We need a hydraulic hand pump to go with our 20 t press and spreader rams. Repair shops and recovery crews use them where there's no power, often on wet, gritty floors. Right now they buy a pump elsewhere and half of them don't match the ram. The pump carries its own oil, sits on the floor beside the job and is worked by one person, with the ram at least 1.2 m away. It has to hold the load between strokes and let it down under control. Plan on 4,000 a year. I'd like it to cost us about €110 to make, everything included.

The rams reach 20 t at 63 MPa and the biggest takes 450 cm³ of oil. Running it right out should take no more than 250 strokes, with no more than 450 N on the grip at full pressure. People will lean on the handle at the bottom of its travel, so it must take 500 N downwards there. However hard someone pumps, the pump must not drive the ram above 80 MPa. The ram's coupler half has an M18 x 1.5 collar and takes a 10 mm nose standing 14 mm beyond the thread. It has its own seal, and a pin in the middle that pushes our valve open.

It travels in a van locker, so keep it within 650 mm long, 160 mm wide and 170 mm high with the handle down and the ram connection taken off. Ready to use, with oil and everything that reaches to the ram, it should stay under 9 kg. It mustn't spill oil on the way, and the ram connection has to stay clean.

**Design reasoning**

**What the ram asks of the hand**

The ram needs 450 cm³ in 250 strokes, so at least 1.8 cm³ a stroke, at 63 MPa and no more than 450 N. Three other cases matter: a 500 N lean at the bottom, over-pumping, and a load held on a shut valve.

1. **One plunger, 11 mm, with a 21.3 mm stroke.** It delivers 95 mm² × 21.3 mm = 2.02 cm³ and takes 95 × 63 = 5,990 N.
   - A 10 mm plunger with this stroke gives 1.67 cm³, or 269 strokes.
   - A 12 mm plunger needs 406 × 144 / 121 = 483 N on this lever for a push straight down at full lift, even before friction. No longer handle fits 650 mm, and every pin would carry 19% more for strokes nobody asked for.
   - A second, larger plunger for fast approach adds a bore, seals and an unloading valve. One plunger takes 223 strokes of the 250 before losses, so the cost aim rules it out.

2. **A lever with its pivot in front.** The drive pin is 31.1 mm from the pivot and the grip's centre 559 mm, a ratio of 18.0. With the grip 70 mm nearer, a push straight down at full lift would need 464 N even before friction. The lever swings 40°, with the drive pin passing from 10 mm below the pivot to 11.3 mm above it. The pin therefore moves only 2.1 mm sideways, which a slot in the plunger's head takes up. A connecting link would need another pin joint. There is no return spring; the hand lifts the lever. The handle is 42CrMo4 tube, quenched and tempered: under a 500 N lean its thread relief sees 363 MPa, and S355 yields at 355 MPa.

**Oil tank and backbone in one**

3. **A steel tube behind the valve body, under the handle.** The tube is 55 × 2.5 mm and 476 mm long. Around its tie rod it holds π/4 × (50² − 10²) × 476 = 897 cm³. Casting the tank with the body, at the same bore and 5 mm walls, would weigh 3.0 kg against the tube's 1.5 kg and need a long core.

4. **One tie rod clamps body, tube and rear cap.** It is 10 mm 42CrMo4, tightened to 24 kN. That is 414 MPa on the M10 thread's 58 mm², too much for S355. The clamp keeps the joints shut up to about 300 N·m; 500 N on the grip, 497 mm behind the front joint, gives 249 N·m. Torque scatter of a quarter would leave 225 N·m, so a surer tightening must be worked out.

5. **Feet at both ends.** The front feet span 130 mm and the rear foot about 90 mm. The rear foot reaches back to the grip's centre, so a 500 N lean there has no arm to tip with. A foot 100 mm further forward would leave 50 N·m. The pump without its hose weighs about 78 N, which could hold only 78 × 0.487 = 38 N·m even if it all acted at the front end. About 30 mm stays free under the grip for fingers.

**Keeping 63 MPa in an iron casting**

6. **A ductile iron valve body, sand cast.** A steel block to cut it from would be 100 × 130 × 145 mm and 14.8 kg. Passages are straight drillings; four mouths are shut by a 6 mm ball under an M8 set screw.

7. **The plunger runs in a screwed-in steel gland.** The gland guides it for 35.5 mm, in oil below the seal. Wear stays in a replaceable piece. Hard back-up rings above the plunger seal and the gland's nose seal keep the O-rings out of the gaps.

8. **Both check valves share one stepped bore.** A 6 mm inlet ball sits on a 5 mm seat and an 8.5 mm outlet ball on a 7 mm seat, with the plunger's port between them. Two separate bores would need a second plug and seal. The outlet ball holds the load between strokes.

9. **A screw-down release valve.** A 46 mm wheel presses a 7 mm ball on a 4.2 mm seat. Two turns lift it 2 mm, and smaller openings meter the return. A steel keeper, screwed into the boss around the stem, stops the screw there; without it the screw could be turned right out and drop the load. The keeper is tightened to 25 N·m, and a hand gives the wheel about 5 N·m, so the wheel does not drag it loose.

10. **A relief valve on the plunger's chamber.** Its spring rate is 81,500 × 2⁴ / (8 × 10³ × 4) = 40.7 N/mm. Compressed 5.5 mm it gives 224 N, or 65 MPa on the 2.1 mm seat. The adjuster is sunk under a cover, and its shoulder stops it 0.7 mm further in, at about 73 MPa.

**Reaching the ram and staying clean**

11. **A wire-braided hose, about 1.46 m, with G1/4 ends.** Parallel threads with O-rings can be remade without sealant. The male coupler has the M18 × 1.5 thread and 10 mm nose. Its sprung ball stands 0.7 mm proud for the ram's pin. A tethered cap covers it. With the hose packed separately, the pump's outlet and the hose's other end would let grit in and oil out. The box therefore holds a steel G1/4 plug, 12 mm long and slotted for a coin, and a steel cap for the hose's end. The plug sits flush in the outlet, as only 1 mm of length is left. Both seal with the port's O-ring, and while the hose is on they screw together.

12. **A filler plug that is also the vent.** It is slackened for pumping and closed for the van.

**Making it, at 4,000 a year**

- Valve body, handle socket and rear cap: sand cast, then machined. They need draft and stock on machined faces; the cap also needs a core.
- Reservoir and handle: stock tube, sawn, then turned at both ends for the reservoir and at one for the handle.
- Tie rod: stock bar, threaded at both ends.
- Plunger and pins: 16MnCr5, turned, case-hardened and ground, with reliefs for the wheel. The plunger is also hard-chromed.
- Release screw: C45, turned and hardened at the tip.
- Gland, plugs, nut, release keeper, relief cup, adjuster, hose stems, hose-end cap, coupler and its retainer: free-cutting steel, turned.
- Ferrules: turned open from mild steel, then crimped.
- Wheel: zinc die casting. Grip, relief cover and dust cap: mouldings.
- Springs: coiled.
- Bought: hose, spring guards, balls, O-rings, back-up rings, clips, set screws, strainer and wheel pin.

**Putting it together**

1. Deburr and flush the body, tap a ball into each valve seat, and plug the drillings.
2. Fit inlet ball, spring, outlet ball, spring and check plug.
3. Fit relief ball, cup, spring and adjuster, then the release ball, screw and keeper. Tighten the keeper to 25 N·m, then fit and pin the wheel.
4. Fit strainer, tie rod, tube and cap; tighten the nut to 48 N·m.
5. Fit the sealed gland, plunger, handle socket, greased pins and clips, then handle and grip.
6. Slide the guards on the hose, crimp its ends, proof-test it at 126 MPa and screw it in. Fit coupler and dust cap.
7. Fill, bleed, set the relief valve against a gauge, fit its cover and the filler plug, and test for leaks. Pack the outlet's plug and the hose's cap with the pump.

**Check against the brief**

- *Strokes:* 450 / 2.02 = 223 before losses. Oil compression and hose swell have 27 strokes in hand; to be tested.
- *Oil:* met. Of 897 cm³, about 143 lies below the strainer's top and about 73 is air if filled level, leaving about 680 cm³ for the ram's 450.
- *Hand force:* 334 N square to the handle, about 370 N estimated with friction; to be tested. A push straight down at full lift needs 464 × 489 / 559 = 406 N, about 447 N with friction, which leaves only 3 N and is to be tested; if it is over, the drive pin must move nearer the pivot.
- *500 N lean:* met for the handle; not yet shown for the tank's joints, which need the surer tightening (4). The handle's thread relief sees 363 MPa even if its guide carries nothing, against a yield of at least 650 MPa. A lean at the grip's centre bears on the rear foot; tipping by a hand further back is to be tested.
- *80 MPa limit:* the setting is 65 MPa and the adjuster's stop about 73 MPa; the pressure rise while relieving is to be tested. The hose is rated for 70 MPa, so it relies on the works setting, not on the stop; the stop must move out 0.3 mm, to about 69 MPa, before release.
- *Size:* met, at 649 × 140 × 145 mm of 650 × 160 × 170.
- *Mass:* estimated 8.1 kg plus 0.8 kg of oil, which leaves only about 0.1 kg; to be weighed, and the valve body lightened if over.
- *Distance to the ram:* met, with about 1.46 m of hose for 1.2 m.
- *Coupler:* thread and nose match, at M18 × 1.5 and 10 mm, 14 mm beyond the thread; opening by the ram's pin is to be tested, once the buyer gives its reach.
- *Holding and lowering:* to be tested.
- *Clean and dry in the van:* to be tested, with the hose left on and with it packed separately. When it is packed separately, the plug and cap must be fitted. They close the outlet and the hose's end with 1.5 mm O-rings, squeezed into (13.8 − 11.4) / 2 = 1.2 mm.
- *Cost:* not costed; every piece and working step must be priced against the €110. Single speed, castings, stock tube and the shared valve bore serve it.
- *Wet, gritty floors:* not shown. The gland must get a wiper to keep grit off the plunger's seal.
- *Body at 63 MPa:* not shown; the pulsing stress where bores cross must be worked out.

Trade-offs:

- The relief valve limits pumping only. It does not protect a held ram from load added later, so the instructions must say 20 t at most. That stays open: the buyer must say whether the ram's side needs its own relief valve.
- The upper stop acts only 8.3 mm from the pivot, so a 100 N upward jerk becomes 6.7 kN there, or 93 MPa on its flat, against a yield of at least 220 MPa.
- Customers with 1/4 NPT hoses need an adapter.

The model below shows the pump ready for use, without the loose plug and cap from the box.

design.py (build123d, millimetres) builds the pieces and their assembly, and ends with product, the parts list, where each made piece names the folder of its shop programs. Its other words: bodies: what moves as one, the first standing still; joins: how the copies of a body hold; joints: a tree, each at 0 in the pose drawn; after: joints that move first; holds_by: the pair that keeps a setting, or hand, or load; flexible: thin and springy; stops: copies that meet at the end of a range; loops: pins that close a linkage; springs: their two ends; order: each copy with the way it comes from, and how far; show: about six seconds of the product at work; comes_out: pulls right out; along: threaded on before the wire is fixed; yearly: how many are made in a year; spec: the ratings, loads, sizes and flows of such a product. Part 1 of 2:

FILE: design.py
"""Hydraulic hand pump for 20 t rams: 63 MPa, 11 mm plunger, with hose and coupler."""
from functools import cache
from math import acos, atan2, cos, degrees, hypot, pi, radians, sin, sqrt, tan

from build123d import *


BAR = 630  # working pressure
POINT = tan(radians(31))  # depth of a 118 degree drill point for each mm of radius
PLAY = 0.05  # of pins and plunger in their reamed holes
CORD, GROOVE_DEPTH, GROOVE_W = 2, 1.6, 2.65  # O-rings, squeezed 20%
THIN_CORD, THIN_DEPTH, THIN_W = 1.5, 1.2, 2
LEAD = 0.6  # a 30 degree cone, wider than the ring, leads each O-ring into its bore

# Valve body: x = 0 is the plunger, z = 0 the soles of the feet
AXIS_Z = 42  # reservoir and outlet
REAR_X, COLLAR_X, WAIST_X, NOSE_X = -42, -12, 27, 58
COLLAR_D, WAIST_D, NOSE_D = 66, 60, (42, 30)
FOOT_ROWS = (0, -25, 17, -3, 22), (65, -20, 12, -1.5, 7)  # y, x from and to, z from and to
BOSS_R, BOSS_Z = 17, 94  # leaves 30 for the fingers under the grip
POST_X, POST_W = -33, 12  # the lever's lower stop
PIVOT_X, PIVOT_Z, LUG_R, LUG_W, LUG_FLAT_Z = 30, 122, 12, 21, 104
CHECK_Y, CHECK_TILT, CHECK_FACE = 19.5, 25, 26
RELIEF_Y, RELIEF_TILT, RELIEF_FACE, VALVE_BOSS_R = 18.5, 20, 35, 10.5
RELEASE_X, RELEASE_BOSS_R, RELEASE_TOP = 13, 12, 50
FAR_PAD_X, FAR_PAD_Y, NEAR_PAD_Y = 16.5, 35, 31
CHECK_FEED_Z, RELIEF_FEED_Z, PASSAGE_Y = 33, 30, 18.5  # drillings from the plunger to both valves, and along the body
SUCTION_AT, STRAINER_THREAD = -19, (5, 0.8)  # along the check bore
STOCK, BOSS_STOCK, SPOT_D = 2, 1.5, 24  # on the machined faces of castings; spot faces on the bosses

# Reservoir and rear cap
TUBE_D, TUBE_WALL = 55, 2.5
SOCKET_D, SOCKET_DEPTH, SOCKET_LEAD, SOCKET_RING_AT = 54.5, 10, 0.5, 4  # the O-ring lies in a groove of the socket's wall
SPIGOT_D, SPIGOT_L = SOCKET_D - 0.1, SOCKET_DEPTH + 1
CAP_X, CAP_COLLAR, CAP_L, DOME_D, DOME_FROM, TIP_D = -498, 26, 66, 58, 38, 24  # the foot ends under the grip's centre
CAP_FOOT_SPAN, CAP_FOOT_L, CAP_FOOT_T, CAP_FOOT_LEAD = 90, 34, 7, 3
FILLER_X, FILLER_TOP = -38, 28.5  # from the cap's face and axis
FLOOR_X = REAR_X + SOCKET_DEPTH
TUBE_L = FLOOR_X - CAP_X + SOCKET_DEPTH
ROD_D, ROD_IN, ROD_THREAD = 10, 13, 20  # tightened to 24 kN: the tube's joints stay shut to 300 N m, and 500 N on the grip gives 249
NUT_AF, NUT_HEAD, NUT_SEAT, NUT_L, NUT_RING_AT = 22, 7, 15, 30, -5
ROD_L = FLOOR_X + ROD_IN - (CAP_X - CAP_L + NUT_L - ROD_IN)

# Lever
PIN_D, PIN_HEAD_D, PIN_HEAD_H, PIN_L, CLIP_AT, CLIP_D, CLIP_W = 10, 13, 2.5, 38, 34.5, 7, 1.1  # for E-clips DIN 6799
DRIVE_X, DRIVE_Z = -29.5, -10  # drive pin, from the pivot
DRIVE_R, DRIVE_DIP, SWING = hypot(DRIVE_X, DRIVE_Z), degrees(atan2(-DRIVE_Z, -DRIVE_X)), 40
STROKE = DRIVE_R * sin(radians(SWING - DRIVE_DIP)) - DRIVE_Z  # 21.3 mm, or 2.0 cm3
FORK_W, GAP_W, GAP_R, WINDOW_R, CHEEK_R = 33, 21.5, 7.5, 5.5, 11.5
GAP_X, BRIDGE_X, BRIDGE_Z = -45, -18, 4  # the cutter rounds the window's corners
BARREL_D, BARREL_X, FLARE_X = 32, -97, -58
GUIDE_D, GUIDE_L, BARREL_DEPTH = 24.6, 25, 47.5  # the bored guide fits the handle's turned end, and shares its bending with the thread
STOP_CUT = 1  # depth of the flat on the lug's dome, which the bridge meets at full lift
DOME_Z = PIVOT_Z + (STOP_CUT - BRIDGE_X - LUG_R) / sin(radians(SWING))
STOP = Plane((PIVOT_X, 0, DOME_Z), (0, 1, 0), (-cos(radians(SWING)), 0, sin(radians(SWING)))).offset(LUG_R - STOP_CUT)
HANDLE_D, HANDLE_WALL, HANDLE_L, HANDLE_IN, HANDLE_THREAD = 25, 4, 561, 41, (24, 1.5)
UNDERCUT_D, UNDERCUT_W, UNDERCUT_R, SHOULDER_AT = 22, 3, 1, HANDLE_IN - GUIDE_L  # round thread relief
GRIP_D, GRIP_L, GRIP_END, GRIP_BORE = 29.5, 123, 3.5, 24.6
RIB_FROM, RIB_PITCH, RIBS, RIB_DEPTH = 14, 3, 29, 0.6

# Plunger and gland
PLUNGER_D, PLUNGER_Z, HEAD_D, HEAD_BELOW, HEAD_ABOVE, SLOT_W, SLOT_L = 11, 35, 20, 10, 9, 10.1, 13.5
SLOT_Z = PIVOT_Z + DRIVE_Z - PLUNGER_Z
NECK_D, NECK_R = 10.4, 1  # round grinding relief under the head
NECK_Z = SLOT_Z - HEAD_BELOW - NECK_R
GLAND_L, GLAND_AF, GLAND_HEAD, GLAND_THREAD, GLAND_THREAD_L, GLAND_SHANK = 36, 24, 6, (20, 1.5), 18, 4  # a 24 mm socket passes the lug; tightened to 60 N m
POCKET_D, POCKET_TOP, GLAND_RING_AT = 17, 71, -33.5
GLAND_ROOT_D, GLAND_BACKUP_T = POCKET_D - 2 * THIN_DEPTH, 1  # a back-up ring above the nose's O-ring keeps it out of the gap
SEAL_D, SEAL_CORD, SEAL_AT, SEAL_ROOM, BACKUP_T = 15, 2.5, -0.5, 3, 1.5  # in the gland's head, so that the whole guide below runs in oil
LIP_BORE = PLUNGER_D + 0.1  # the dry land above the seal stays clear of the plunger

# Oil passages, each a list of steps (diameter, floor along its frame's z, finish)
# A finish is a tap (diameter, pitch, floor), "ream" for a ball's seat, or "seal" for an O-ring's bored seat with its lead-in
PORT_THREAD, STUD_L = (13.16, 1.337), 12
RING_ROOM = 3  # under the heads of plugs and hose stems
PORT = [(13.8, RING_ROOM, "seal"), (11.8, STUD_L + 4.5, (*PORT_THREAD, STUD_L + 2.2))]  # floors from the mouth
STEM_BORE, ADJUSTER_BORE, ADJUSTER_STOP, PLUG_L, PLUG_DEPTH = 12.2, 14.4, 24.3, 6, 10.5
M8, M10, PLUG_THREAD, ADJUSTER_THREAD, SCREW_THREAD, FILLER_THREAD = (8, 1.25), (ROD_D, 1.5), (10, 1), (14, 1), (10, 1), (12, 1.25)
KEEPER_THREAD, KEEPER_L, KEEPER_BORE, KEEPER_AF, KEEPER_HEAD, KEEPER_NECK = (15, 1), 7, 10.2, 19, 5, 1.5  # tightened to 25 N m
CHECK = Plane((0, CHECK_Y, AXIS_Z)).rotated((-CHECK_TILT, 0, 0))
RELIEF = Plane((0, -RELIEF_Y, AXIS_Z)).rotated((RELIEF_TILT, 0, 0))
LENGTHWISE = Plane((0, 0, AXIS_Z), (0, 0, 1), (1, 0, 0))
OUTLET = LENGTHWISE.offset(NOSE_X)


def rearward(y, z, x=FLOOR_X):
    return Plane((x, y, z), (0, 0, 1), (-1, 0, 0))


def sideways(x, z, side):
    return Plane((x, 0, z), (1, 0, 0), (0, side, 0))


def plugged(frame, mouth, d, floor):
    """A drilling whose mouth a ball and a set screw shut."""
    return frame, mouth, [(6.8, mouth - PLUG_DEPTH, (*M8, mouth - PLUG_DEPTH + 2)), (d, floor, None)]


RELEASE, CROSSING = sideways(RELEASE_X, AXIS_Z, -1), sideways(RELEASE_X, AXIS_Z, 1)
CHECK_FEED, RELIEF_FEED = sideways(0, CHECK_FEED_Z, 1), sideways(0, RELIEF_FEED_Z, -1)
SUCTION = rearward(CHECK.offset(SUCTION_AT).origin.Y, CHECK.offset(SUCTION_AT).origin.Z)
LINK, RETURN, TIE = rearward(PASSAGE_Y, AXIS_Z), rearward(-PASSAGE_Y, AXIS_Z), rearward(0, AXIS_Z)
PLUGGED = {
    "check feed": plugged(CHECK_FEED, FAR_PAD_Y, 3.5, 4),  # plunger to check bore
    "relief feed": plugged(RELIEF_FEED, NEAR_PAD_Y, 5, 2),  # plunger to relief seat
    "link": plugged(LINK, 0, 5, FLOOR_X - RELEASE_X),  # outlet ball to crossing
    "crossing": plugged(CROSSING, FAR_PAD_Y, 5, -9),  # link to outlet and release seat
}
BORES = {  # name: frame, mouth, steps; each ball is tapped into its reamed seat before the valve is closed
    **PLUGGED,
    "plunger": (Plane.XY, BOSS_Z, [(20.5, BOSS_Z - GLAND_SHANK, None), (18.5, POCKET_TOP, (*GLAND_THREAD, POCKET_TOP + 2.5)),
                                   (POCKET_D, BOSS_Z - GLAND_L - 0.5, "seal"), (PLUNGER_D + 1, PLUNGER_Z - 4, None)]),
    # suction below the small seat, plunger between the seats, delivery above the large one
    "check": (CHECK, CHECK_FACE, [(10.9, CHECK_FACE - RING_ROOM, "seal"), (9, -3.5, (*PLUG_THREAD, 10)), (7, -15, "ream"), (5, SUCTION_AT, "ream")]),
    # wide enough for the collet nut of the seat's short drill
    "relief": (RELIEF, RELIEF_FACE, [(ADJUSTER_BORE, ADJUSTER_STOP, "seal"), (13, -2.5, (*ADJUSTER_THREAD, 13)), (2.1, -11, "ream")]),
    "release": (RELEASE, RELEASE_TOP, [(14, 40.5, (*KEEPER_THREAD, 42.5)), (STEM_BORE, 31.5, "seal"), (9, 14, (*SCREW_THREAD, 22)), (4.2, 8, "ream")]),
    "return": (RETURN, 0, [(6, FLOOR_X - RELEASE_X, None)]),  # relief and release valves to the reservoir
    "suction": (SUCTION, 0, [(4.2, -10, (*STRAINER_THREAD, -8)), (4, FLOOR_X, None)]),
    "tie rod": (TIE, 0, [(8.5, -ROD_IN - 5, (*M10, -ROD_IN - 2.5))]),
    "outlet": (OUTLET, 0, [(d, -z, finish if finish == "seal" else (*PORT_THREAD, -finish[2])) for d, z, finish in PORT] + [(6, RELEASE_X + 1 - NOSE_X, None)]),
}
INLET_BALL, OUTLET_BALL, RELIEF_BALL, RELEASE_BALL, SEALING_BALL, COUPLER_BALL = 6, 8.5, 3, 7, 6, 6
INLET_LIFT, OUTLET_LIFT, RELIEF_LIFT, RELEASE_TURNS, COUPLER_LIFT = 0.8, 1.5, 1.2, 2, 1


def seated(steps, k, ball):
    """Centre of a ball on the edge where step k of a bore narrows to the next."""
    (d, floor, _), (hole, _, _) = steps[k:k + 2]
    return floor - (d - hole) / 2 * POINT + sqrt(ball**2 - hole**2) / 2


OUTLET_AT, INLET_AT = seated(BORES["check"][2], 1, OUTLET_BALL), seated(BORES["check"][2], 2, INLET_BALL)
RELIEF_AT, RELEASE_AT = seated(BORES["relief"][2], 1, RELIEF_BALL), seated(BORES["release"][2], 2, RELEASE_BALL)

# Valve pieces
PLUG_AF, PLUG_HEAD, PLUG_THREAD_L = 14, 6, 14
PLUG_TIP = CHECK_FACE - OUTLET_AT - OUTLET_BALL / 2 - OUTLET_LIFT
CUP_T, CUP_DIMPLE, ADJUSTER_L, ADJUSTER_THREAD_L, KEY_AF, KEY_DEPTH = 3.7, 2.5, 14, 7, 5, 5
CUP_AT = RELIEF_AT + RELIEF_BALL / 2 / cos(radians(31)) - CUP_DIMPLE / 2 * POINT
COVER_D, COVER_TOP, COVER_IN, COVER_BORE = 16, 2, 3.5, 12
WHEEL_AT, WHEEL_D, RIM_W, HUB_D, HUB_L, WHEEL_WALL, WHEEL_BORE, WHEEL_PIN, WHEEL_PIN_AT = 58, 46, 8.5, 20, 8, 3, 10, 3, 4.5
WHEEL_PARTING = HUB_L + 2
SCREW_AT = RELEASE_AT + RELEASE_BALL / 2
SCREW_STOP = RELEASE_TOP - KEEPER_L - RELEASE_TURNS * SCREW_THREAD[1] - SCREW_AT  # the shoulder that meets the keeper
SCREW_L = WHEEL_AT + HUB_L + WHEEL_WALL - SCREW_AT

# Hose
HOSE_D, HOSE_BORE, HOSE_STRAIGHT = 17, 6.4, 42
BRAID_D, SKIVE_L = 14.5, 26.5  # the cover is skived off both ends, down to the wire
HOSE_POINTS = (205, 17, 35), (278, 57, 29), (331, 120, 23), (340, 204, 17), (278, 275, 12), (169, 306, 9), (44, 303, 9), (-102, 274, 9), (-254, 234, 9), (-398, 186, 11), (-512, 132, 12)
HOSE_END, END_HEADING = (-675, 47, 14), 211
STEM_AF, STEM_HEX, STEM_L, TAIL_D = 18, (STUD_L, 22.5), 56, 7.2
FERRULE_D, FERRULE_L, FERRULE_MOUTH_L, LIP_T = 19.5, 35, 3, 3
FERRULE_BORE, TOOTH_D, LIP_D, MOUTH_D = 14.2, 12.2, 8, 16.5  # as crimped
TOOTH_GAP, TOOTH_GAPS = 3.15, range(4, 29, 4)  # the narrow teeth between them drive the wire braid into the stem's grooves
LOCK_W, LOCK_D = LIP_T + 0.5, 11  # the stem's groove for the ferrule's lip, and the collar that it locks behind
HOSE_AT = STEM_HEX[1] + LOCK_W + 2  # from the stem's tip
GUARD_WIRE, GUARD_CLOSE, GUARD_OPEN, GUARD_PITCH, GUARD_SLIP = 1.8, 18, 17, 10, 48
COUPLER_AF, COUPLER_HEX, COUPLER_THREAD, COUPLER_NOSE_AT, COUPLER_NOSE_D, COUPLER_L = 20, 17, (18, 1.5), 36, 10, 50
COUPLER_BORE = [*PORT, (7, COUPLER_L - 1.3, "ream"), (5.2, COUPLER_L + 1, "ream")]  # the ball stands 0.7 proud of the nose
COUPLER_BALL_AT = -seated([(d, -z, f) for d, z, f in COUPLER_BORE], 2, COUPLER_BALL)
RETAINER_AT, RETAINER_D, RETAINER_NECK, RETAINER_BORE, RETAINER_CROSS = STUD_L + 0.5, 11, (24.5, 29.5), 3.5, 3
DUST_AT, DUST_WALL, DUST_L, STRAP_T, STRAP_W = 24, 1.5, 30, 1.5, 5
RING_D, RING_BORE, RING_AT = 27, 21.5, -13  # the tether's ring springs over the coupler's hexagon, and hangs on the ferrule


def on_ball(ball, outer, wire):
    """How far from a ball's centre a spring's end coil rests."""
    return sqrt(ball**2 - (outer - 2 * wire) ** 2) / 2


INLET_SPRING_AT, INLET_SPRING_TO = INLET_AT + on_ball(INLET_BALL, 4.5, 0.3), OUTLET_AT - on_ball(OUTLET_BALL, 4.5, 0.3)
CHECK_SPRING_AT, COUPLER_SPRING_TO = OUTLET_AT + on_ball(OUTLET_BALL, 7, 0.6), COUPLER_BALL_AT - on_ball(COUPLER_BALL, 5.4, 0.6)
SPRINGS = {  # the inlet spring keeps its ball below the plunger's port; the relief spring gives 225 N, which is 65 MPa on its 2.1 seat
    "inlet": dict(wire=0.3, outer=4.5, active_coils=9, free_length=8.3, fitted_length=INLET_SPRING_TO - INLET_SPRING_AT),
    "check": dict(wire=0.6, outer=7, active_coils=8, free_length=14, fitted_length=CHECK_FACE - PLUG_THREAD_L - CHECK_SPRING_AT),
    "relief": dict(wire=2, outer=12, active_coils=4, free_length=21.5, fitted_length=16),
    "coupler": dict(wire=0.6, outer=5.4, active_coils=12, free_length=21, fitted_length=COUPLER_SPRING_TO - RETAINER_NECK[1]),
}
ADJUSTER_AT = CUP_AT + CUP_T + SPRINGS["relief"]["fitted_length"]

# Turned outlines as (radius, z)
PLUNGER_FORM = [(4.5, 0), ((PLUNGER_D - PLAY) / 2, 2), ((PLUNGER_D - PLAY) / 2, NECK_Z), (HEAD_D / 2, NECK_Z), (HEAD_D / 2, SLOT_Z + HEAD_ABOVE - 1.5), (HEAD_D / 2 - 1.5, SLOT_Z + HEAD_ABOVE)]
PIN_FORM = [(4.2, -PIN_L), ((PIN_D - PLAY) / 2, 0.8 - PIN_L), ((PIN_D - PLAY) / 2, 0), (PIN_HEAD_D / 2, 0), (PIN_HEAD_D / 2, PIN_HEAD_H - 0.7), (PIN_HEAD_D / 2 - 0.7, PIN_HEAD_H)]
GLAND_FORM = [(8, -GLAND_L), ((POCKET_D - PLAY) / 2, 0.8 - GLAND_L), ((POCKET_D - PLAY) / 2, -GLAND_THREAD_L), (9, -GLAND_THREAD_L), (10, 1 - GLAND_THREAD_L), (10, 0)]
PLUG_FORM = [(2, -PLUG_TIP), (2.5, 0.5 - PLUG_TIP), (2.5, -PLUG_THREAD_L), (4.3, -PLUG_THREAD_L), (5, 0.7 - PLUG_THREAD_L), (5, 0)]
NUT_FORM = [(6.6, -NUT_L), (NUT_SEAT / 2 - PLAY, 0.8 - NUT_L), (NUT_SEAT / 2 - PLAY, 0)]
ROD_FORM = [(ROD_D / 2 - 1, 0), (ROD_D / 2, 1)]
FILLER_FORM = [(5.1, -11), (6, -10.1), (6, 0), (9, 0), (9, 5.2), (8.2, 6)]
CUP_FORM = [(2.5, 0), (6.2, 2.2), (6.2, CUP_T), (3.7, CUP_T), (3.7, CUP_T + SPRINGS["relief"]["fitted_length"] - RELIEF_LIFT)]
LAND_AT, LAND_R = ADJUSTER_THREAD_L + 2, (ADJUSTER_BORE - PLAY) / 2  # the adjuster's shoulder bottoms before it can clamp the cup
ADJUSTER_FORM = [(6.3, 0), (7, 0.7), (7, ADJUSTER_THREAD_L), (LAND_R, LAND_AT - 1), (LAND_R, ADJUSTER_L - 0.5), (LAND_R - 0.5, ADJUSTER_L)]
SCREW_FORM = [(2.7, 0), (3, 0.3), (3, 5), (4.3, 5), (5, 5.7), (5, 14.5), (6.05, 14.5), (6.05, SCREW_STOP - 0.6), (5.7, SCREW_STOP), (4.98, SCREW_STOP), (4.98, SCREW_L - 0.5), (4.48, SCREW_L)]
KEEPER_FORM = [(6.8, -KEEPER_L), (7.5, 0.7 - KEEPER_L), (7.5, 0)]
STEM_FORM = [(5.6, 0), (PORT_THREAD[0] / 2, 1), (PORT_THREAD[0] / 2, STUD_L)]
TAIL_FORM = [(LOCK_D / 2, STEM_HEX[1]), (LOCK_D / 2, HOSE_AT), (TAIL_D / 2, HOSE_AT), (TAIL_D / 2, STEM_L - 2), (3, STEM_L)]
COUPLER_FORM = [(9, COUPLER_HEX), (9, COUPLER_NOSE_AT - 1), (8, COUPLER_NOSE_AT), (COUPLER_NOSE_D / 2, COUPLER_NOSE_AT), (COUPLER_NOSE_D / 2, COUPLER_L - 0.8), (COUPLER_NOSE_D / 2 - 0.8, COUPLER_L)]
RETAINER_SEAT, RETAINER_TIP = PORT[1][1] + (PORT[1][0] - RETAINER_D) / 2 * POINT, COUPLER_BALL_AT - COUPLER_BALL / 2 - COUPLER_LIFT
RETAINER_FORM = [(RETAINER_D / 2 - 0.4, RETAINER_AT), (RETAINER_D / 2, RETAINER_AT + 0.4), (RETAINER_D / 2, RETAINER_SEAT), (3.51, RETAINER_SEAT), (3.51, RETAINER_NECK[0] - 1.5),
                 *[(2.75, z) for z in RETAINER_NECK], (1.8, RETAINER_NECK[1]), (1.8, RETAINER_TIP)]
TUBE_FORM = [(SPIGOT_D / 2 - 0.5, 0), (SPIGOT_D / 2, 1.5), (SPIGOT_D / 2, SPIGOT_L), (TUBE_D / 2, SPIGOT_L + 0.5)]
HANDLE_FORM = [(11, 0), (HANDLE_THREAD[0] / 2, 1), (HANDLE_THREAD[0] / 2, SHOULDER_AT - 2), ((GUIDE_D - PLAY) / 2, SHOULDER_AT - 1), ((GUIDE_D - PLAY) / 2, HANDLE_IN + 1), (HANDLE_D / 2, HANDLE_IN + 2)]

GROOVES = {  # (root diameter, z from, z to) of thread reliefs, O-ring and clip grooves, barbs
    "pin": [(CLIP_D, -CLIP_AT - CLIP_W, -CLIP_AT), (9.5, -CLIP_W, 0)],
    "gland": [(GLAND_ROOT_D, GLAND_RING_AT, GLAND_RING_AT + THIN_W + GLAND_BACKUP_T)],
    "nut": [(NUT_SEAT - 2 * THIN_DEPTH, NUT_RING_AT, NUT_RING_AT + THIN_W)],
    "plug": [(8.5, -RING_ROOM, 0)],
    "filler": [(10, -RING_ROOM, 0)],
    "adjuster": [(12.6, ADJUSTER_THREAD_L, LAND_AT), (ADJUSTER_BORE - 2 * THIN_DEPTH, LAND_AT + 1.3, LAND_AT + 1.3 + THIN_W)],
    "screw": [(8.5, 12.5, 14.5), (9, 15.7, 15.7 + GROOVE_W)],  # the O-ring is still in its bore when the keeper stops the screw
    "keeper": [(13.6, -KEEPER_NECK, 0)],
    "stem": [(11.4, STUD_L - RING_ROOM, STUD_L)],
    "tail": [(LIP_D, STEM_HEX[1], STEM_HEX[1] + LOCK_W), *[(6.4, z, z + 2) for z in range(29, 50, 4)]],
    "coupler": [(15.8, COUPLER_HEX, COUPLER_HEX + 3)],
}
NUT_BORE = [(8.5, ROD_IN + 7 - NUT_L, (*M10, ROD_IN + 3.5 - NUT_L))]
FILLER_BORE = [(13, FILLER_TOP - RING_ROOM, "seal"), (10.8, 10, (*FILLER_THREAD, 13))]
CAP_BORE = [(NUT_SEAT, 44, "seal")]
CAP_AXIS = BARREL = rearward(0, 0, 0)
CAP_HOLLOW = [(21, -STOCK - 2), (21, SOCKET_DEPTH), (18, 42, 14), (8, 52), (0, 52)]  # cored
FILLER = Plane((FILLER_X, 0, 0))
GRIP_FORM = [(GRIP_D / 2, 0, 1), (GRIP_D / 2, GRIP_L - 1, 6), (4, GRIP_L), (0, GRIP_L)]
KEY_BORE = [(KEY_AF, ADJUSTER_L - KEY_DEPTH - 1, None)]
SCREW_PIN_AT = WHEEL_AT + WHEEL_PIN_AT - SCREW_AT
STEM_PASSAGE = 4
RETAINER_HOLE, RETAINER_PORT = [(RETAINER_BORE, RETAINER_NECK[1] - 2.5, None)], sideways(0, RETAINER_NECK[1] - 3, 1)
DUST_STEP = COUPLER_NOSE_AT + 0.5
DUST_R = COUPLER_THREAD[0] / 2 + 0.2

DUST_INSIDE = [(DUST_R, DUST_AT), (DUST_R - 0.11, DUST_STEP, 0.5), (COUPLER_NOSE_D / 2 + 0.2, DUST_STEP + 1), (COUPLER_NOSE_D / 2 + 0.06, DUST_AT + DUST_L - DUST_WALL, 0.5)]
DUST_RIBS, DUST_RIB_R = 3, DUST_R + 0.3  # only these narrow ribs grip the thread, with about 25 N
DUST_RIB_FORM = [(0.2, DUST_AT + 0.3), (0.55, DUST_AT + 1.5), (0.66, DUST_STEP + 0.5)]
RING = Plane(((FERRULE_D - RING_BORE) / 2, 0, RING_AT))


def sketch(points, plane=Plane.XZ):
    """A polygon; a corner with a third number is rounded to that radius."""
    face = Face(Wire.make_polygon([p[:2] for p in points]))
    for x, y, radius in (p for p in points if len(p) == 3):
        face = face.fillet_2d(radius, [face.vertices().sort_by_distance((x, y, 0))[0]])
    return plane * face


def spin(form, frame=Plane.XY, mode=Mode.ADD):
    """Revolves an outline about the frame's z, closed along that axis."""
    ends = [(0, z) for r, z, *_ in (form[-1], form[0]) if r]
    revolve(frame * sketch(form + ends), Axis(frame.origin, frame.z_dir), mode=mode)


def bore(d, z0, z1, frame=Plane.XY):
    spin([(d / 2, z0), (d / 2, z1)], frame, Mode.SUBTRACT)


def drill(frame, mouth, steps):
    """A stepped hole with drill points; threads stand at their major diameter."""
    top = mouth
    for d, floor, finish in steps:
        way, r = 1 if floor > mouth else -1, d / 2
        form = [(r + LEAD, top), (r, top + way * LEAD * sqrt(3)), (r, floor)] if finish == "seal" else [(r, floor), (0, floor + way * r * POINT)]
        spin([(form[0][0], mouth - way), *form], frame, Mode.SUBTRACT)
        top = floor
        if isinstance(finish, tuple):
            bore(finish[0], mouth - way, finish[2], frame)


def groove(grooves):
    for d, z0, z1 in grooves:
        revolve(sketch([(d / 2, z0), (30, z0), (30, z1), (d / 2, z1)]), Axis.Z, mode=Mode.SUBTRACT)


def hex_form(af, z0, z1):
    """The 30 degree chamfers on a hexagon's corners."""
    r, lift = af / 2 - 0.2, af / 10
    return [(r, z0), (r + lift * sqrt(3), z0 + lift), (r + lift * sqrt(3), z1 - lift), (r, z1)]


def hexagon(af, z0, z1):
    with BuildPart() as head:
        with BuildSketch(Plane.XY.offset(z0)):
            RegularPolygon(af / 2, 6, major_radius=False)
        extrude(amount=z1 - z0)
        spin(hex_form(af, z0, z1), mode=Mode.INTERSECT)
    return head.part


def hull(a, ra, b, rb):
    """Two circles on the x axis with their tangents."""
    turn = acos((ra - rb) / (b - a))
    p, q = ([(x + r * cos(turn), side * r * sin(turn)) for side in (1, -1)] for x, r in ((a, ra), (b, rb)))
    arc, line = Edge.make_three_point_arc, Edge.make_line
    return Face(Wire([arc(p[0], (a - ra, 0), p[1]), line(p[1], q[1]), arc(q[1], (b + rb, 0), q[0]), line(q[0], p[0])]))


def wing(rows, corner, edge):
    """A rounded bar that tapers to both sides of the parting y = 0."""
    with BuildPart() as bar:
        for y, x0, x1, z0, z1 in rows:
            with BuildSketch(Plane.XZ.offset(y)), Locations(((x0 + x1) / 2, (z0 + z1) / 2)):
                RectangleRounded(x1 - x0, z1 - z0, corner)
        loft()
        fillet(bar.faces().sort_by(Axis.Y)[0].edges(), edge)
        mirror(about=Plane.XZ)
    return bar.part


def stop_block(x, z0, z1):  # post and pad, which meet when the lever is down
    return wing([(y, x - POST_W / 2 + d, x + POST_W / 2 - d, z0 + d, z1 - d) for y, d in ((0, 0), (POST_W / 2, 0.2))], 2, 1.5)


def tube_socket(frame):
    spin([(SOCKET_D / 2 + SOCKET_LEAD, 0), (SOCKET_D / 2, SOCKET_LEAD), (SOCKET_D / 2, SOCKET_DEPTH)], frame, Mode.SUBTRACT)
    bore(SOCKET_D + 2 * GROOVE_DEPTH, SOCKET_RING_AT, SOCKET_RING_AT + GROOVE_W, frame)


def trim(x=(-200, 200), y=(-200, 200), z=(-200, 200)):
    """Machines away what lies within these limits."""
    add(Solid.make_box(x[1] - x[0], y[1] - y[0], z[1] - z[0], Plane((x[0], y[0], z[0]))), mode=Mode.SUBTRACT)


def valve_boss(frame, face, side):
    """A leaning boss, drawn in to the plunger's boss so that it leaves the sand."""
    with BuildPart() as boss:
        extrude(frame * Rot(0, 0, 90 * side) * hull(-30, VALVE_BOSS_R + 1, 0, VALVE_BOSS_R), face + BOSS_STOCK, frame.z_dir)
        fillet(boss.faces().sort_by(Axis(frame.origin, frame.z_dir))[-1].edges(), 1.2)
        split(bisect_by=sideways(0, 0, side).offset(4))
    return boss.part


def side_pad(feed, x, root, top):
    """A pad over the plugged end of a feed drilling, drawn out to x at the height of the axis."""
    between = Vector(x, 0, AXIS_Z) - feed.origin
    with BuildPart() as pad:
        extrude(Plane(feed.offset(root).origin, between, feed.z_dir) * hull(0, 8.5, between.length, RELEASE_BOSS_R + 1), top - root, feed.z_dir, taper=2)
        fillet(pad.faces().sort_by(Axis(feed.origin, feed.z_dir))[-1].edges(), 1.5)
    return pad.part


@cache
def body_casting():
    """The valve body as cast: parted on y = 0, with draft and stock."""
    with BuildPart() as spine:  # plunger boss, drawn out to the foot of the lug
        loft([Pos(0, 0, AXIS_Z) * hull(0, BOSS_R, 45, LUG_R), Pos(0, 0, BOSS_Z + 4) * hull(0, BOSS_R, PIVOT_X + 1, 15.5)])
        for side in (1, -1):
            split(bisect_by=Plane((0, 0, BOSS_Z + STOCK + 0.5), z_dir=(0, side * 0.03, 1)), keep=Keep.BOTTOM)
    with BuildPart() as body:
        spin([(COLLAR_D / 2, REAR_X - 2 * STOCK), (COLLAR_D / 2, COLLAR_X - 3, 4), (WAIST_D / 2, COLLAR_X, 5), (WAIST_D / 2, WAIST_X - 1, 4),
              (NOSE_D[0] / 2, WAIST_X + 1, 4), (NOSE_D[1] / 2, NOSE_X + STOCK - 0.4, 2), (0, NOSE_X + STOCK)], LENGTHWISE)
        for side in (1, -1):
            split(bisect_by=Plane((REAR_X - STOCK - 1, 0, 0), z_dir=(1, side * 0.03, 0)))
        add(wing(FOOT_ROWS, 3, 1.5))
        fillet(body.edges(Select.NEW), 3)
        add(spine.part)
        fillet(body.edges(Select.NEW), 3)
        spin([(LUG_R, 70), (LUG_R, DOME_Z + LUG_R, LUG_R - 0.01), (0, DOME_Z + LUG_R)], Plane((PIVOT_X, 0, 0)))
        fillet(body.edges(Select.NEW), 2.5)
        add(stop_block(POST_X, 60, BOSS_Z + STOCK))
        fillet(body.edges(Select.NEW), 2)
        for boss in (side_pad(CHECK_FEED, FAR_PAD_X, 10, FAR_PAD_Y), valve_boss(CHECK, CHECK_FACE, 1),
                     side_pad(RELIEF_FEED, RELEASE_X, 15, NEAR_PAD_Y), valve_boss(RELIEF, RELIEF_FACE, -1)):
            add(boss)
            fillet(body.edges(Select.NEW), 2)
        spin([(RELEASE_BOSS_R, 10), (RELEASE_BOSS_R - 1.14, RELEASE_TOP + BOSS_STOCK, 2), (0, RELEASE_TOP + BOSS_STOCK)], RELEASE)
        fillet(body.edges(Select.NEW), 1.5)
    return body.part


def make_valve_body():
    with BuildPart() as body:
        add(body_casting())
        trim(z=(-10, 0))
        trim(x=(-60, REAR_X))
        trim(x=(NOSE_X, 80))
        trim(x=(-60, BOSS_R), z=(BOSS_Z, PIVOT_Z))
        for side in (1, -1):
            trim(y=sorted((side * LUG_W / 2, side * 30)), z=(LUG_FLAT_Z, 150))
        bore(2 * LUG_R, 0, LUG_R, STOP)
        for frame, face, _ in BORES["check"], BORES["relief"], BORES["release"]:
            bore(SPOT_D, face, face + 10, frame)
        tube_socket(LENGTHWISE.offset(REAR_X))
        bore(PIN_D, -20, 20, sideways(PIVOT_X, PIVOT_Z, 1))
        for frame, mouth, steps in BORES.values():
            drill(frame, mouth, steps)
    return body.part


@cache
def cap_casting():
    """The rear cap as cast, before coring: parted on its front face."""
    with BuildPart() as foot:
        with BuildSketch(Plane.YZ.offset(CAP_FOOT_LEAD)):
            half = [(CAP_FOOT_SPAN / 2 + 0.5, -AXIS_Z - STOCK), (CAP_FOOT_SPAN / 2 + 0.5, CAP_FOOT_T - AXIS_Z, 3), (21, CAP_FOOT_T + 1 - AXIS_Z, 3), (21, -15)]
            add(sketch(half + [(-p[0], *p[1:]) for p in half[::-1]], Plane.XY))
        extrude(amount=-CAP_FOOT_L, taper=1.2)
    with BuildPart() as cap:
        spin([(COLLAR_D / 2 + 0.3, -CAP_FOOT_LEAD), (COLLAR_D / 2 - 0.3, CAP_COLLAR - 1.5, 3), (DOME_D / 2, CAP_COLLAR + 1.5, 3), (DOME_D / 2 - 0.6, DOME_FROM + 9, 24),
              (TIP_D / 2 - 3, CAP_L + STOCK), (0, CAP_L + STOCK)], CAP_AXIS)
        add(foot.part)
        fillet([e for e in cap.edges(Select.NEW) if e.center().X < CAP_FOOT_LEAD - 1], 2)
        spin([(13, 10), (12.3, 13 - FILLER_X, 5), (0, 14 - FILLER_X)], rearward(0, 18.8, 0))  # filler boss
    return cap.part


def make_rear_cap():
    with BuildPart() as cap:
        add(cap_casting())
        spin(CAP_HOLLOW, CAP_AXIS, Mode.SUBTRACT)
        trim(z=(-60, -AXIS_Z))
        trim(x=(0, 10), z=(-COLLAR_D / 2 - 1, 60))
        trim(x=(-80, -CAP_L))
        tube_socket(CAP_AXIS)
        bore(SPOT_D, FILLER_TOP, FILLER_TOP + 10, FILLER)
        drill(FILLER, FILLER_TOP, FILLER_BORE)
        drill(CAP_AXIS, CAP_L, CAP_BORE)
    return cap.part


@cache
def socket_casting():
    """The handle socket as cast, about its pivot: parted on y = 0."""
    with BuildPart() as fork:
        with BuildSketch(Plane.XZ):
            add(Rot(0, 0, DRIVE_DIP) * hull(-DRIVE_R, CHEEK_R - 1, 0, CHEEK_R))
            Polygon((0, 0), (0, CHEEK_R), (FLARE_X, BARREL_D / 2 + 0.6), (FLARE_X, -BARREL_D / 2 - 0.6), (DRIVE_X, DRIVE_Z - CHEEK_R + 1), align=None)
            make_hull()
        extrude(amount=FORK_W / 2, both=True, taper=1.5)
        spin([(BARREL_D / 2 - 0.5, -FLARE_X), (27, -DRIVE_X - 2), (27, -20)], BARREL, Mode.INTERSECT)
    with BuildPart() as socket:
        spin([(BARREL_D / 2, -GAP_X), (BARREL_D / 2, -BARREL_X + STOCK - 0.5, 2.5), (0, -BARREL_X + STOCK)], BARREL)
        add(stop_block(POST_X - PIVOT_X, BOSS_Z - PIVOT_Z - STOCK, 0))
        fillet(socket.edges(Select.NEW), 2)
        add(fork.part)
    return socket.part


def make_handle_socket():
    with BuildPart() as socket:
        add(socket_casting())
        trim(x=(-120, BARREL_X))
        trim(z=(-50, BOSS_Z - PIVOT_Z))
        for x, top, corner in (GAP_X, BRIDGE_Z, GAP_R), (BRIDGE_X, 30, WINDOW_R):
            with BuildSketch(Plane.XY.offset(top)), Locations((x + 40, 0)):
                RectangleRounded(80, GAP_W, corner)
            extrude(amount=-60, mode=Mode.SUBTRACT)
        for x, z in (0, 0), (DRIVE_X, DRIVE_Z):
            bore(PIN_D, -20, 20, Plane((x, 0, z), z_dir=(0, 1, 0)))
        for d, depth in (GUIDE_D, GUIDE_L), (HANDLE_THREAD[0], BARREL_DEPTH - 3), (HANDLE_THREAD[0] - HANDLE_THREAD[1], BARREL_DEPTH):
            bore(d, -BARREL_X - depth, -BARREL_X, BARREL)
    return socket.part


def make_reservoir():
    with BuildPart() as tube:
        spin(TUBE_FORM + [(r, TUBE_L - z) for r, z in TUBE_FORM[::-1]])
        bore(TUBE_D - 2 * TUBE_WALL, 0, TUBE_L)
    return tube.part


def make_handle():
    with BuildPart() as tube:
        spin(HANDLE_FORM + [(HANDLE_D / 2, HANDLE_L)])
        with BuildSketch(Plane.XZ), Locations(((UNDERCUT_D + HANDLE_D) / 2, SHOULDER_AT - UNDERCUT_W / 2)):
            RectangleRounded(HANDLE_D, UNDERCUT_W, UNDERCUT_R)
        revolve(axis=Axis.Z, mode=Mode.SUBTRACT)
        bore(HANDLE_D - 2 * HANDLE_WALL, 0, HANDLE_L)
    return tube.part


def make_grip():
    with BuildPart() as grip:
        spin(GRIP_FORM)
        r, half = GRIP_D / 2, RIB_PITCH / 4
        flutes = [sketch([(r + 0.1, z - half), (r - RIB_DEPTH, z - half / 2), (r - RIB_DEPTH, z + half / 2), (r + 0.1, z + half)]) for z in range(RIB_FROM, RIB_FROM + RIBS * RIB_PITCH, RIB_PITCH)]
        revolve(flutes, Axis.Z, mode=Mode.SUBTRACT)
        bore(GRIP_BORE, 0, GRIP_L - GRIP_END)
    return grip.part


def make_tie_rod():
    with BuildPart() as rod:
        spin(ROD_FORM + [(r, ROD_L - z) for r, z in ROD_FORM[::-1]])
    return rod.part


def make_tie_nut():
    with BuildPart() as nut:
        spin(NUT_FORM)
        groove(GROOVES["nut"])
        add(hexagon(NUT_AF, 0, NUT_HEAD))
        drill(Plane.XY, -NUT_L, NUT_BORE)
    return nut.part


def make_filler_plug():
    with BuildPart() as plug:  # knurled, closed finger tight, and slackened to vent the reservoir
        spin(FILLER_FORM)
        groove(GROOVES["filler"])
    return plug.part


def make_plunger():
    with BuildPart() as plunger:
        spin(PLUNGER_FORM)
        with BuildSketch(Plane.XZ), Locations(((NECK_D + HEAD_D) / 2, NECK_Z)):
            SlotOverall(HEAD_D, 2 * NECK_R)
        revolve(axis=Axis.Z, mode=Mode.SUBTRACT)
        with BuildSketch(Plane.XZ), Locations((0, SLOT_Z)):  # the slot takes up the drive pin's arc
            SlotOverall(SLOT_L, SLOT_W)
        extrude(amount=HEAD_D, both=True, mode=Mode.SUBTRACT)
    return plunger.part


def make_gland():
    with BuildPart() as gland:  # the plunger's cylinder
        spin(GLAND_FORM)
        groove(GROOVES["gland"])
        add(hexagon(GLAND_AF, 0, GLAND_HEAD))
        bore(PLUNGER_D, -GLAND_L, GLAND_HEAD)
        bore(SEAL_D, SEAL_AT, SEAL_AT + SEAL_ROOM + BACKUP_T)
        bore(LIP_BORE, SEAL_AT, GLAND_HEAD)
    return gland.part


def make_pin():
    with BuildPart() as pin:
        spin(PIN_FORM)
        groove(GROOVES["pin"])
    return pin.part


def make_check_plug():
    with BuildPart() as plug:  # its stem guides the spring and stops the outlet ball
        spin(PLUG_FORM)
        groove(GROOVES["plug"])
        add(hexagon(PLUG_AF, 0, PLUG_HEAD))
    return plug.part

def make_relief_cup():
    with BuildPart() as cup:
        spin(CUP_FORM)
        spin([(CUP_DIMPLE / 2, 0), (0, CUP_DIMPLE / 2 * POINT)], mode=Mode.SUBTRACT)
    return cup.part


def make_relief_adjuster():
    with BuildPart() as adjuster:  # sunk in its bore, where only a key reaches it
        spin(ADJUSTER_FORM)
        groove(GROOVES["adjuster"])
        drill(Plane.XY, ADJUSTER_L, KEY_BORE)
        with BuildSketch(Plane.XY.offset(ADJUSTER_L)):  # for a 5 mm hexagon key, ISO 2936
            RegularPolygon(KEY_AF / 2 + 0.03, 6, major_radius=False)
        extrude(amount=-KEY_DEPTH, mode=Mode.SUBTRACT)
    return adjuster.part


def make_relief_cover():
    r = ADJUSTER_BORE / 2 + 0.1
    with BuildPart() as cover:  # pressed into the body, clear of the adjuster
        spin([(r - 0.3, -COVER_IN), (r, 0.6 - COVER_IN), (r, 0, 0.45), (COVER_D / 2, 0), (COVER_D / 2 - 0.1, COVER_TOP, 0.8), (0, COVER_TOP)])
        spin([(COVER_BORE / 2 + 0.1, -COVER_IN), (COVER_BORE / 2, 0.3, 0.6)], mode=Mode.SUBTRACT)
    return cover.part


def make_release_screw():
    with BuildPart() as screw:
        spin(SCREW_FORM)
        groove(GROOVES["screw"])
        bore(WHEEL_PIN, -10, 10, Plane((0, 0, SCREW_PIN_AT), z_dir=(1, 0, 0)))
    return screw.part


def make_release_keeper():
    with BuildPart() as keeper:  # its tip stops the release screw's shoulder after two turns
        spin(KEEPER_FORM)
        groove(GROOVES["keeper"])
        add(hexagon(KEEPER_AF, 0, KEEPER_HEAD))
        bore(KEEPER_BORE, -KEEPER_L, KEEPER_HEAD)
    return keeper.part


def wheel_casting():
    r, top = WHEEL_D / 2, HUB_L + RIM_W
    with BuildPart() as wheel:  # dished from the outside
        spin([(HUB_D / 2 - 0.3, 0, 0.6), (HUB_D / 2, HUB_L, 1), (r - 0.05, HUB_L, 1.5), (r, WHEEL_PARTING), (r - 0.15, top, 1.5),
              (r - WHEEL_WALL - 0.2, top, 1), (r - WHEEL_WALL - 0.5, HUB_L + WHEEL_WALL, 1.5), (0, HUB_L + WHEEL_WALL)])
        spin([(WHEEL_BORE / 2 - 0.7, 0), (WHEEL_BORE / 2 - 0.3, top)], mode=Mode.SUBTRACT)
    return wheel.part


def make_release_wheel():
    with BuildPart() as wheel:
        add(wheel_casting())
        bore(WHEEL_BORE, 0, HUB_L + RIM_W)
        bore(WHEEL_PIN, -HUB_D, HUB_D, Plane((0, 0, WHEEL_PIN_AT), z_dir=(1, 0, 0)))
    return wheel.part

def make_hose_stem():
    with BuildPart() as stem:
        spin(STEM_FORM + TAIL_FORM)
        add(hexagon(STEM_AF, *STEM_HEX))
        groove(GROOVES["stem"] + GROOVES["tail"])
        bore(STEM_PASSAGE, 0, STEM_L)
    return stem.part


def ferrule_form(d):
    return [(d / 2 - 0.6, 0), (d / 2, 0.6), (d / 2, FERRULE_L - 0.4), (d / 2 - 0.4, FERRULE_L)]


def make_ferrule(d=FERRULE_D, inside=FERRULE_BORE, teeth=TOOTH_D, lip=LIP_D, mouth=MOUTH_D):
    with BuildPart() as ferrule:  # as crimped: the lip sits in the stem's groove
        spin(ferrule_form(d))
        bore(teeth, LIP_T, FERRULE_L)
        for z in TOOTH_GAPS:
            bore(inside, z, z + TOOTH_GAP)
        bore(mouth, FERRULE_L - FERRULE_MOUTH_L, FERRULE_L)
        bore(lip, 0, LIP_T)
    return ferrule.part


def make_coupler():
    with BuildPart() as coupler:  # male half: G1/4 behind, M18 x 1.5 for the ram's collar
        add(hexagon(COUPLER_AF, 0, COUPLER_HEX))
        spin(COUPLER_FORM)
        groove(GROOVES["coupler"])
        drill(Plane.XY, 0, COUPLER_BORE)
    return coupler.part


def make_coupler_retainer():
    with BuildPart() as retainer:  # seats the spring and stops the ball; the oil passes through it
        spin(RETAINER_FORM)
        drill(Plane.XY, RETAINER_AT, RETAINER_HOLE)
        bore(RETAINER_CROSS, -5, 5, RETAINER_PORT)
    return retainer.part


def make_dust_cap():
    r = COUPLER_THREAD[0] / 2 + DUST_WALL
    with BuildPart() as cap:  # the tether is moulded in its loop
        spin([(r, DUST_AT), (r, DUST_STEP + DUST_WALL, 0.8), (COUPLER_NOSE_D / 2 + 1.35, DUST_STEP + DUST_WALL + 1, 0.6), (COUPLER_NOSE_D / 2 + 1.2, DUST_AT + DUST_L, 0.8), (0, DUST_AT + DUST_L)])
        spin([(0, -1), (RING_D / 2, 0.2), (RING_D / 2, DUST_WALL - 0.2), (0, DUST_WALL + 1)], RING)
        loop = Edge.make_spline([(r - 0.8, 0, DUST_AT + 2.5), (30, 0, 27.5), (38, 0, 19), (36, 0, 9), (23, 0, -3), (RING.origin.X + RING_D / 2 - 1.2, 0, RING_AT + 0.8)])
        sweep(Plane(loop @ 0, (0, 1, 0), loop % 0) * Face.make_rect(STRAP_W, STRAP_T), loop)
        spin(DUST_INSIDE, mode=Mode.SUBTRACT)
        for place in PolarLocations(DUST_RIB_R, DUST_RIBS).locations:
            spin(DUST_RIB_FORM, Plane(place))
        bore(RING_BORE, -2, DUST_WALL + 2, RING)
    return cap.part


def make_ring(outer, inner, length):
    with BuildPart() as ring:
        spin([(outer / 2, 0), (outer / 2, length)])
        bore(inner, 0, length)
    return ring.part


def make_backup_ring(outer, inner, thickness):
    with BuildPart() as ring:  # scarf-cut, so that it winds into its groove
        add(make_ring(outer, inner, thickness))
        with Locations(Pos(outer / 2, 0, thickness / 2) * Rot(30, 0, 0)):
            Box(outer / 2, 6, 0.2, mode=Mode.SUBTRACT)
    return ring.part


def make_spring(name):
    s = SPRINGS[name]
    return make_ring(s["outer"], s["outer"] - 2 * s["wire"], s["fitted_length"])


# Bought parts
PUMP_END = OUTLET.offset(-STUD_L)  # at a stem's tip, z into the hose
FAR_END = Plane(HOSE_END, (0, 0, 1), (-cos(radians(END_HEADING)), -sin(radians(END_HEADING)), 0))


@cache
def hose_line():
    (a, b), (d, c) = ([end.offset(HOSE_AT + z).origin for z in (0, HOSE_STRAIGHT)] for end in (PUMP_END, FAR_END))
    return Wire([Edge.make_line(a, b), Edge.make_spline([b, *HOSE_POINTS, c], [PUMP_END.z_dir, -FAR_END.z_dir], scale=False), Edge.make_line(c, d)])


def make_hose():
    with BuildPart() as hose:
        with BuildSketch(PUMP_END.offset(HOSE_AT)):
            Circle(HOSE_D / 2)
            Circle(HOSE_BORE / 2, mode=Mode.SUBTRACT)
        sweep(path=hose_line())
        for end in PUMP_END, FAR_END:
            add(at(end, HOSE_AT - 1) * make_ring(HOSE_D + 1, BRAID_D, SKIVE_L + 1), mode=Mode.SUBTRACT)
    return hose.part


def make_guard(start, way):
    """A wire coil along the hose: close-wound to the ferrule's size, then open and hugging the hose."""
    line, points, run, steps = hose_line(), [], start, 8
    for k in range(steps * (GUARD_CLOSE + GUARD_OPEN + 2) + 1):
        turn = k / steps
        radius = (HOSE_D + GUARD_WIRE + (FERRULE_D - HOSE_D) * min(max(GUARD_CLOSE + 1 - turn, 0), 1)) / 2
        at, ahead = line @ (run / line.length), line % (run / line.length) * way
        side = ahead.cross(Vector(0, 0, 1)).normalized()
        points.append(at + (side * cos(2 * pi * turn) + ahead.cross(side) * sin(2 * pi * turn)) * radius)
        run += way * (GUARD_PITCH if GUARD_CLOSE <= turn < GUARD_CLOSE + GUARD_OPEN else GUARD_WIRE + 0.2) / steps
    coil = Edge.make_spline(points)
    with BuildPart() as guard:
        with BuildSketch(Plane(coil @ 0, z_dir=coil % 0)):
            Circle(GUARD_WIRE / 2)
        sweep(path=coil, is_frenet=True)
    return guard.part


def make_strainer():
    with BuildPart() as strainer:
        spin([(STRAINER_THREAD[0] / 2, -6), (STRAINER_THREAD[0] / 2, 0), (2.75, 0), (2.75, 35)])
        bore(3.2, -6, 34)
        for z in range(6, 34, 5):
            bore(2.5, -4, 4, Plane((0, 0, z), z_dir=(1, 0, 0)))
    return strainer.part


def make_clip():
    with BuildPart() as clip:
        add(make_ring(14, CLIP_D, 0.9))
        trim(x=(0, 10), y=(-2.9, 2.9))
    return clip.part


def make_set_screw():
    with BuildPart() as screw:
        spin([(3.4, -PLUG_L), (4, 0.6 - PLUG_L), (4, 0)])
        with BuildSketch():
            RegularPolygon(2, 6, major_radius=False)
        extrude(amount=-3.1, mode=Mode.SUBTRACT)
    return screw.part


def o_ring(inside, cord=CORD):
    return Torus((inside + cord) / 2, cord / 2)


def middle(groove):
    return sum(groove[1:]) / 2


def at(frame, z, turn=0):
    return frame.location * Pos(0, 0, z) * Rot(0, 0, turn)


UP, CAP = Plane.XY, Pos(CAP_X, 0, AXIS_Z)
CAP_FRAME, FILLER_FRAME = rearward(0, AXIS_Z, CAP_X), Plane((CAP_X + FILLER_X, 0, AXIS_Z))
PIVOT, DRIVE = (PIVOT_X, 0, PIVOT_Z), (PIVOT_X + DRIVE_X, 0, PIVOT_Z + DRIVE_Z)
PINS = [Plane(centre, (0, 0, -1), (0, -1, 0)) for centre in (PIVOT, DRIVE)]
HANDLE = rearward(0, PIVOT_Z, PIVOT_X + BARREL_X + HANDLE_IN)
COUPLER = Plane(FAR_END.offset(STUD_L).origin, Vector(0, 0, 1).cross(FAR_END.z_dir), -FAR_END.z_dir)
PLUGS = [(frame, seated(steps, 0, SEALING_BALL)) for frame, _, steps in PLUGGED.values()]
WHEEL_TURN, SOCKET_RING, UNDER_HEAD = 135, SOCKET_DEPTH - SOCKET_RING_AT - GROOVE_W / 2, 1.8

if __name__ == "__main__":
    pin, clip, stem, ferrule, set_screw = make_pin(), make_clip(), make_hose_stem(), make_ferrule(), make_set_screw()
    assembly = Compound(children=[
        Location() * make_valve_body(),  # Valve body
        at(TIE, 0) * make_reservoir(),  # Reservoir
        *[at(TIE, z) * o_ring(54) for z in (SOCKET_RING, TUBE_L - SOCKET_RING)],  # Reservoir seal
        CAP * make_rear_cap(),  # Rear cap
        at(TIE, -ROD_IN) * make_tie_rod(),  # Tie rod
        at(CAP_FRAME, CAP_L) * make_tie_nut(),  # Tie nut
        at(CAP_FRAME, CAP_L + middle(GROOVES["nut"][0])) * o_ring(12.5, THIN_CORD),  # Tie nut seal
        at(FILLER_FRAME, FILLER_TOP) * make_filler_plug(),  # Filler plug
        at(FILLER_FRAME, FILLER_TOP - UNDER_HEAD) * o_ring(10),  # Filler seal
        at(SUCTION, 0) * make_strainer(),  # Strainer
        *[at(frame, z) * Sphere(SEALING_BALL / 2) for frame, z in PLUGS],  # Sealing ball
        *[at(frame, z + SEALING_BALL / 2 + PLUG_L) * set_screw for frame, z in PLUGS],  # Passage plug
        at(CHECK, INLET_AT) * Sphere(INLET_BALL / 2),  # Inlet ball
        at(CHECK, INLET_SPRING_AT) * make_spring("inlet"),  # Inlet spring
        at(CHECK, OUTLET_AT) * Sphere(OUTLET_BALL / 2),  # Outlet ball
        at(CHECK, CHECK_SPRING_AT) * make_spring("check"),  # Check spring
        at(CHECK, CHECK_FACE, 30) * make_check_plug(),  # Check plug
        at(CHECK, CHECK_FACE - UNDER_HEAD) * o_ring(8.5, THIN_CORD),  # Check plug seal
        at(RELIEF, RELIEF_AT) * Sphere(RELIEF_BALL / 2),  # Relief ball
        at(RELIEF, CUP_AT) * make_relief_cup(),  # Relief cup
        at(RELIEF, CUP_AT + CUP_T) * make_spring("relief"),  # Relief spring
        at(RELIEF, ADJUSTER_AT) * make_relief_adjuster(),  # Relief adjuster
        at(RELIEF, ADJUSTER_AT + middle(GROOVES["adjuster"][1])) * o_ring(12, THIN_CORD),  # Adjuster seal
        at(RELIEF, RELIEF_FACE) * make_relief_cover(),  # Relief cover
        at(RELEASE, RELEASE_AT) * Sphere(RELEASE_BALL / 2),  # Release ball
        at(RELEASE, SCREW_AT, WHEEL_TURN) * make_release_screw(),  # Release screw
        at(RELEASE, SCREW_AT + middle(GROOVES["screw"][1])) * o_ring(9),  # Stem seal
        at(RELEASE, RELEASE_TOP) * make_release_keeper(),  # Release keeper
        at(RELEASE, WHEEL_AT, WHEEL_TURN) * make_release_wheel(),  # Release wheel
        at(RELEASE, WHEEL_AT + WHEEL_PIN_AT, WHEEL_TURN) * Rot(0, 90, 0) * Pos(0, 0, -9) * make_ring(WHEEL_PIN, 1.8, 18),  # Wheel pin
        at(UP, BOSS_Z + SEAL_AT + SEAL_ROOM / 2) * o_ring(PLUNGER_D - 0.5, SEAL_CORD),  # Plunger seal
        at(UP, BOSS_Z + SEAL_AT + SEAL_ROOM) * make_backup_ring(SEAL_D, PLUNGER_D, BACKUP_T),  # Back-up ring
        at(UP, BOSS_Z, 30) * make_gland(),  # Gland
        at(UP, BOSS_Z + GLAND_RING_AT + THIN_W / 2) * o_ring(14.5, THIN_CORD),  # Gland seal
        at(UP, BOSS_Z + GLAND_RING_AT + THIN_W) * make_backup_ring(POCKET_D, GLAND_ROOT_D, GLAND_BACKUP_T),  # Gland back-up ring
        at(UP, PLUNGER_Z) * make_plunger(),  # Plunger
        Pos(PIVOT) * make_handle_socket(),  # Handle socket
        *[at(frame, FORK_W / 2) * pin for frame in PINS],  # Pin
        *[at(frame, FORK_W / 2 - CLIP_AT - 1) * clip for frame in PINS],  # Clip
        at(HANDLE, 0) * make_handle(),  # Handle
        at(HANDLE, HANDLE_L + GRIP_END - GRIP_L) * make_grip(),  # Grip
        *[at(end, 0) * stem for end in (PUMP_END, FAR_END)],  # Hose stem
        *[at(end, STUD_L - UNDER_HEAD) * o_ring(11.5, THIN_CORD) for end in (PUMP_END, FAR_END)],  # Port seal
        *[at(end, STEM_HEX[1]) * ferrule for end in (PUMP_END, FAR_END)],  # Ferrule
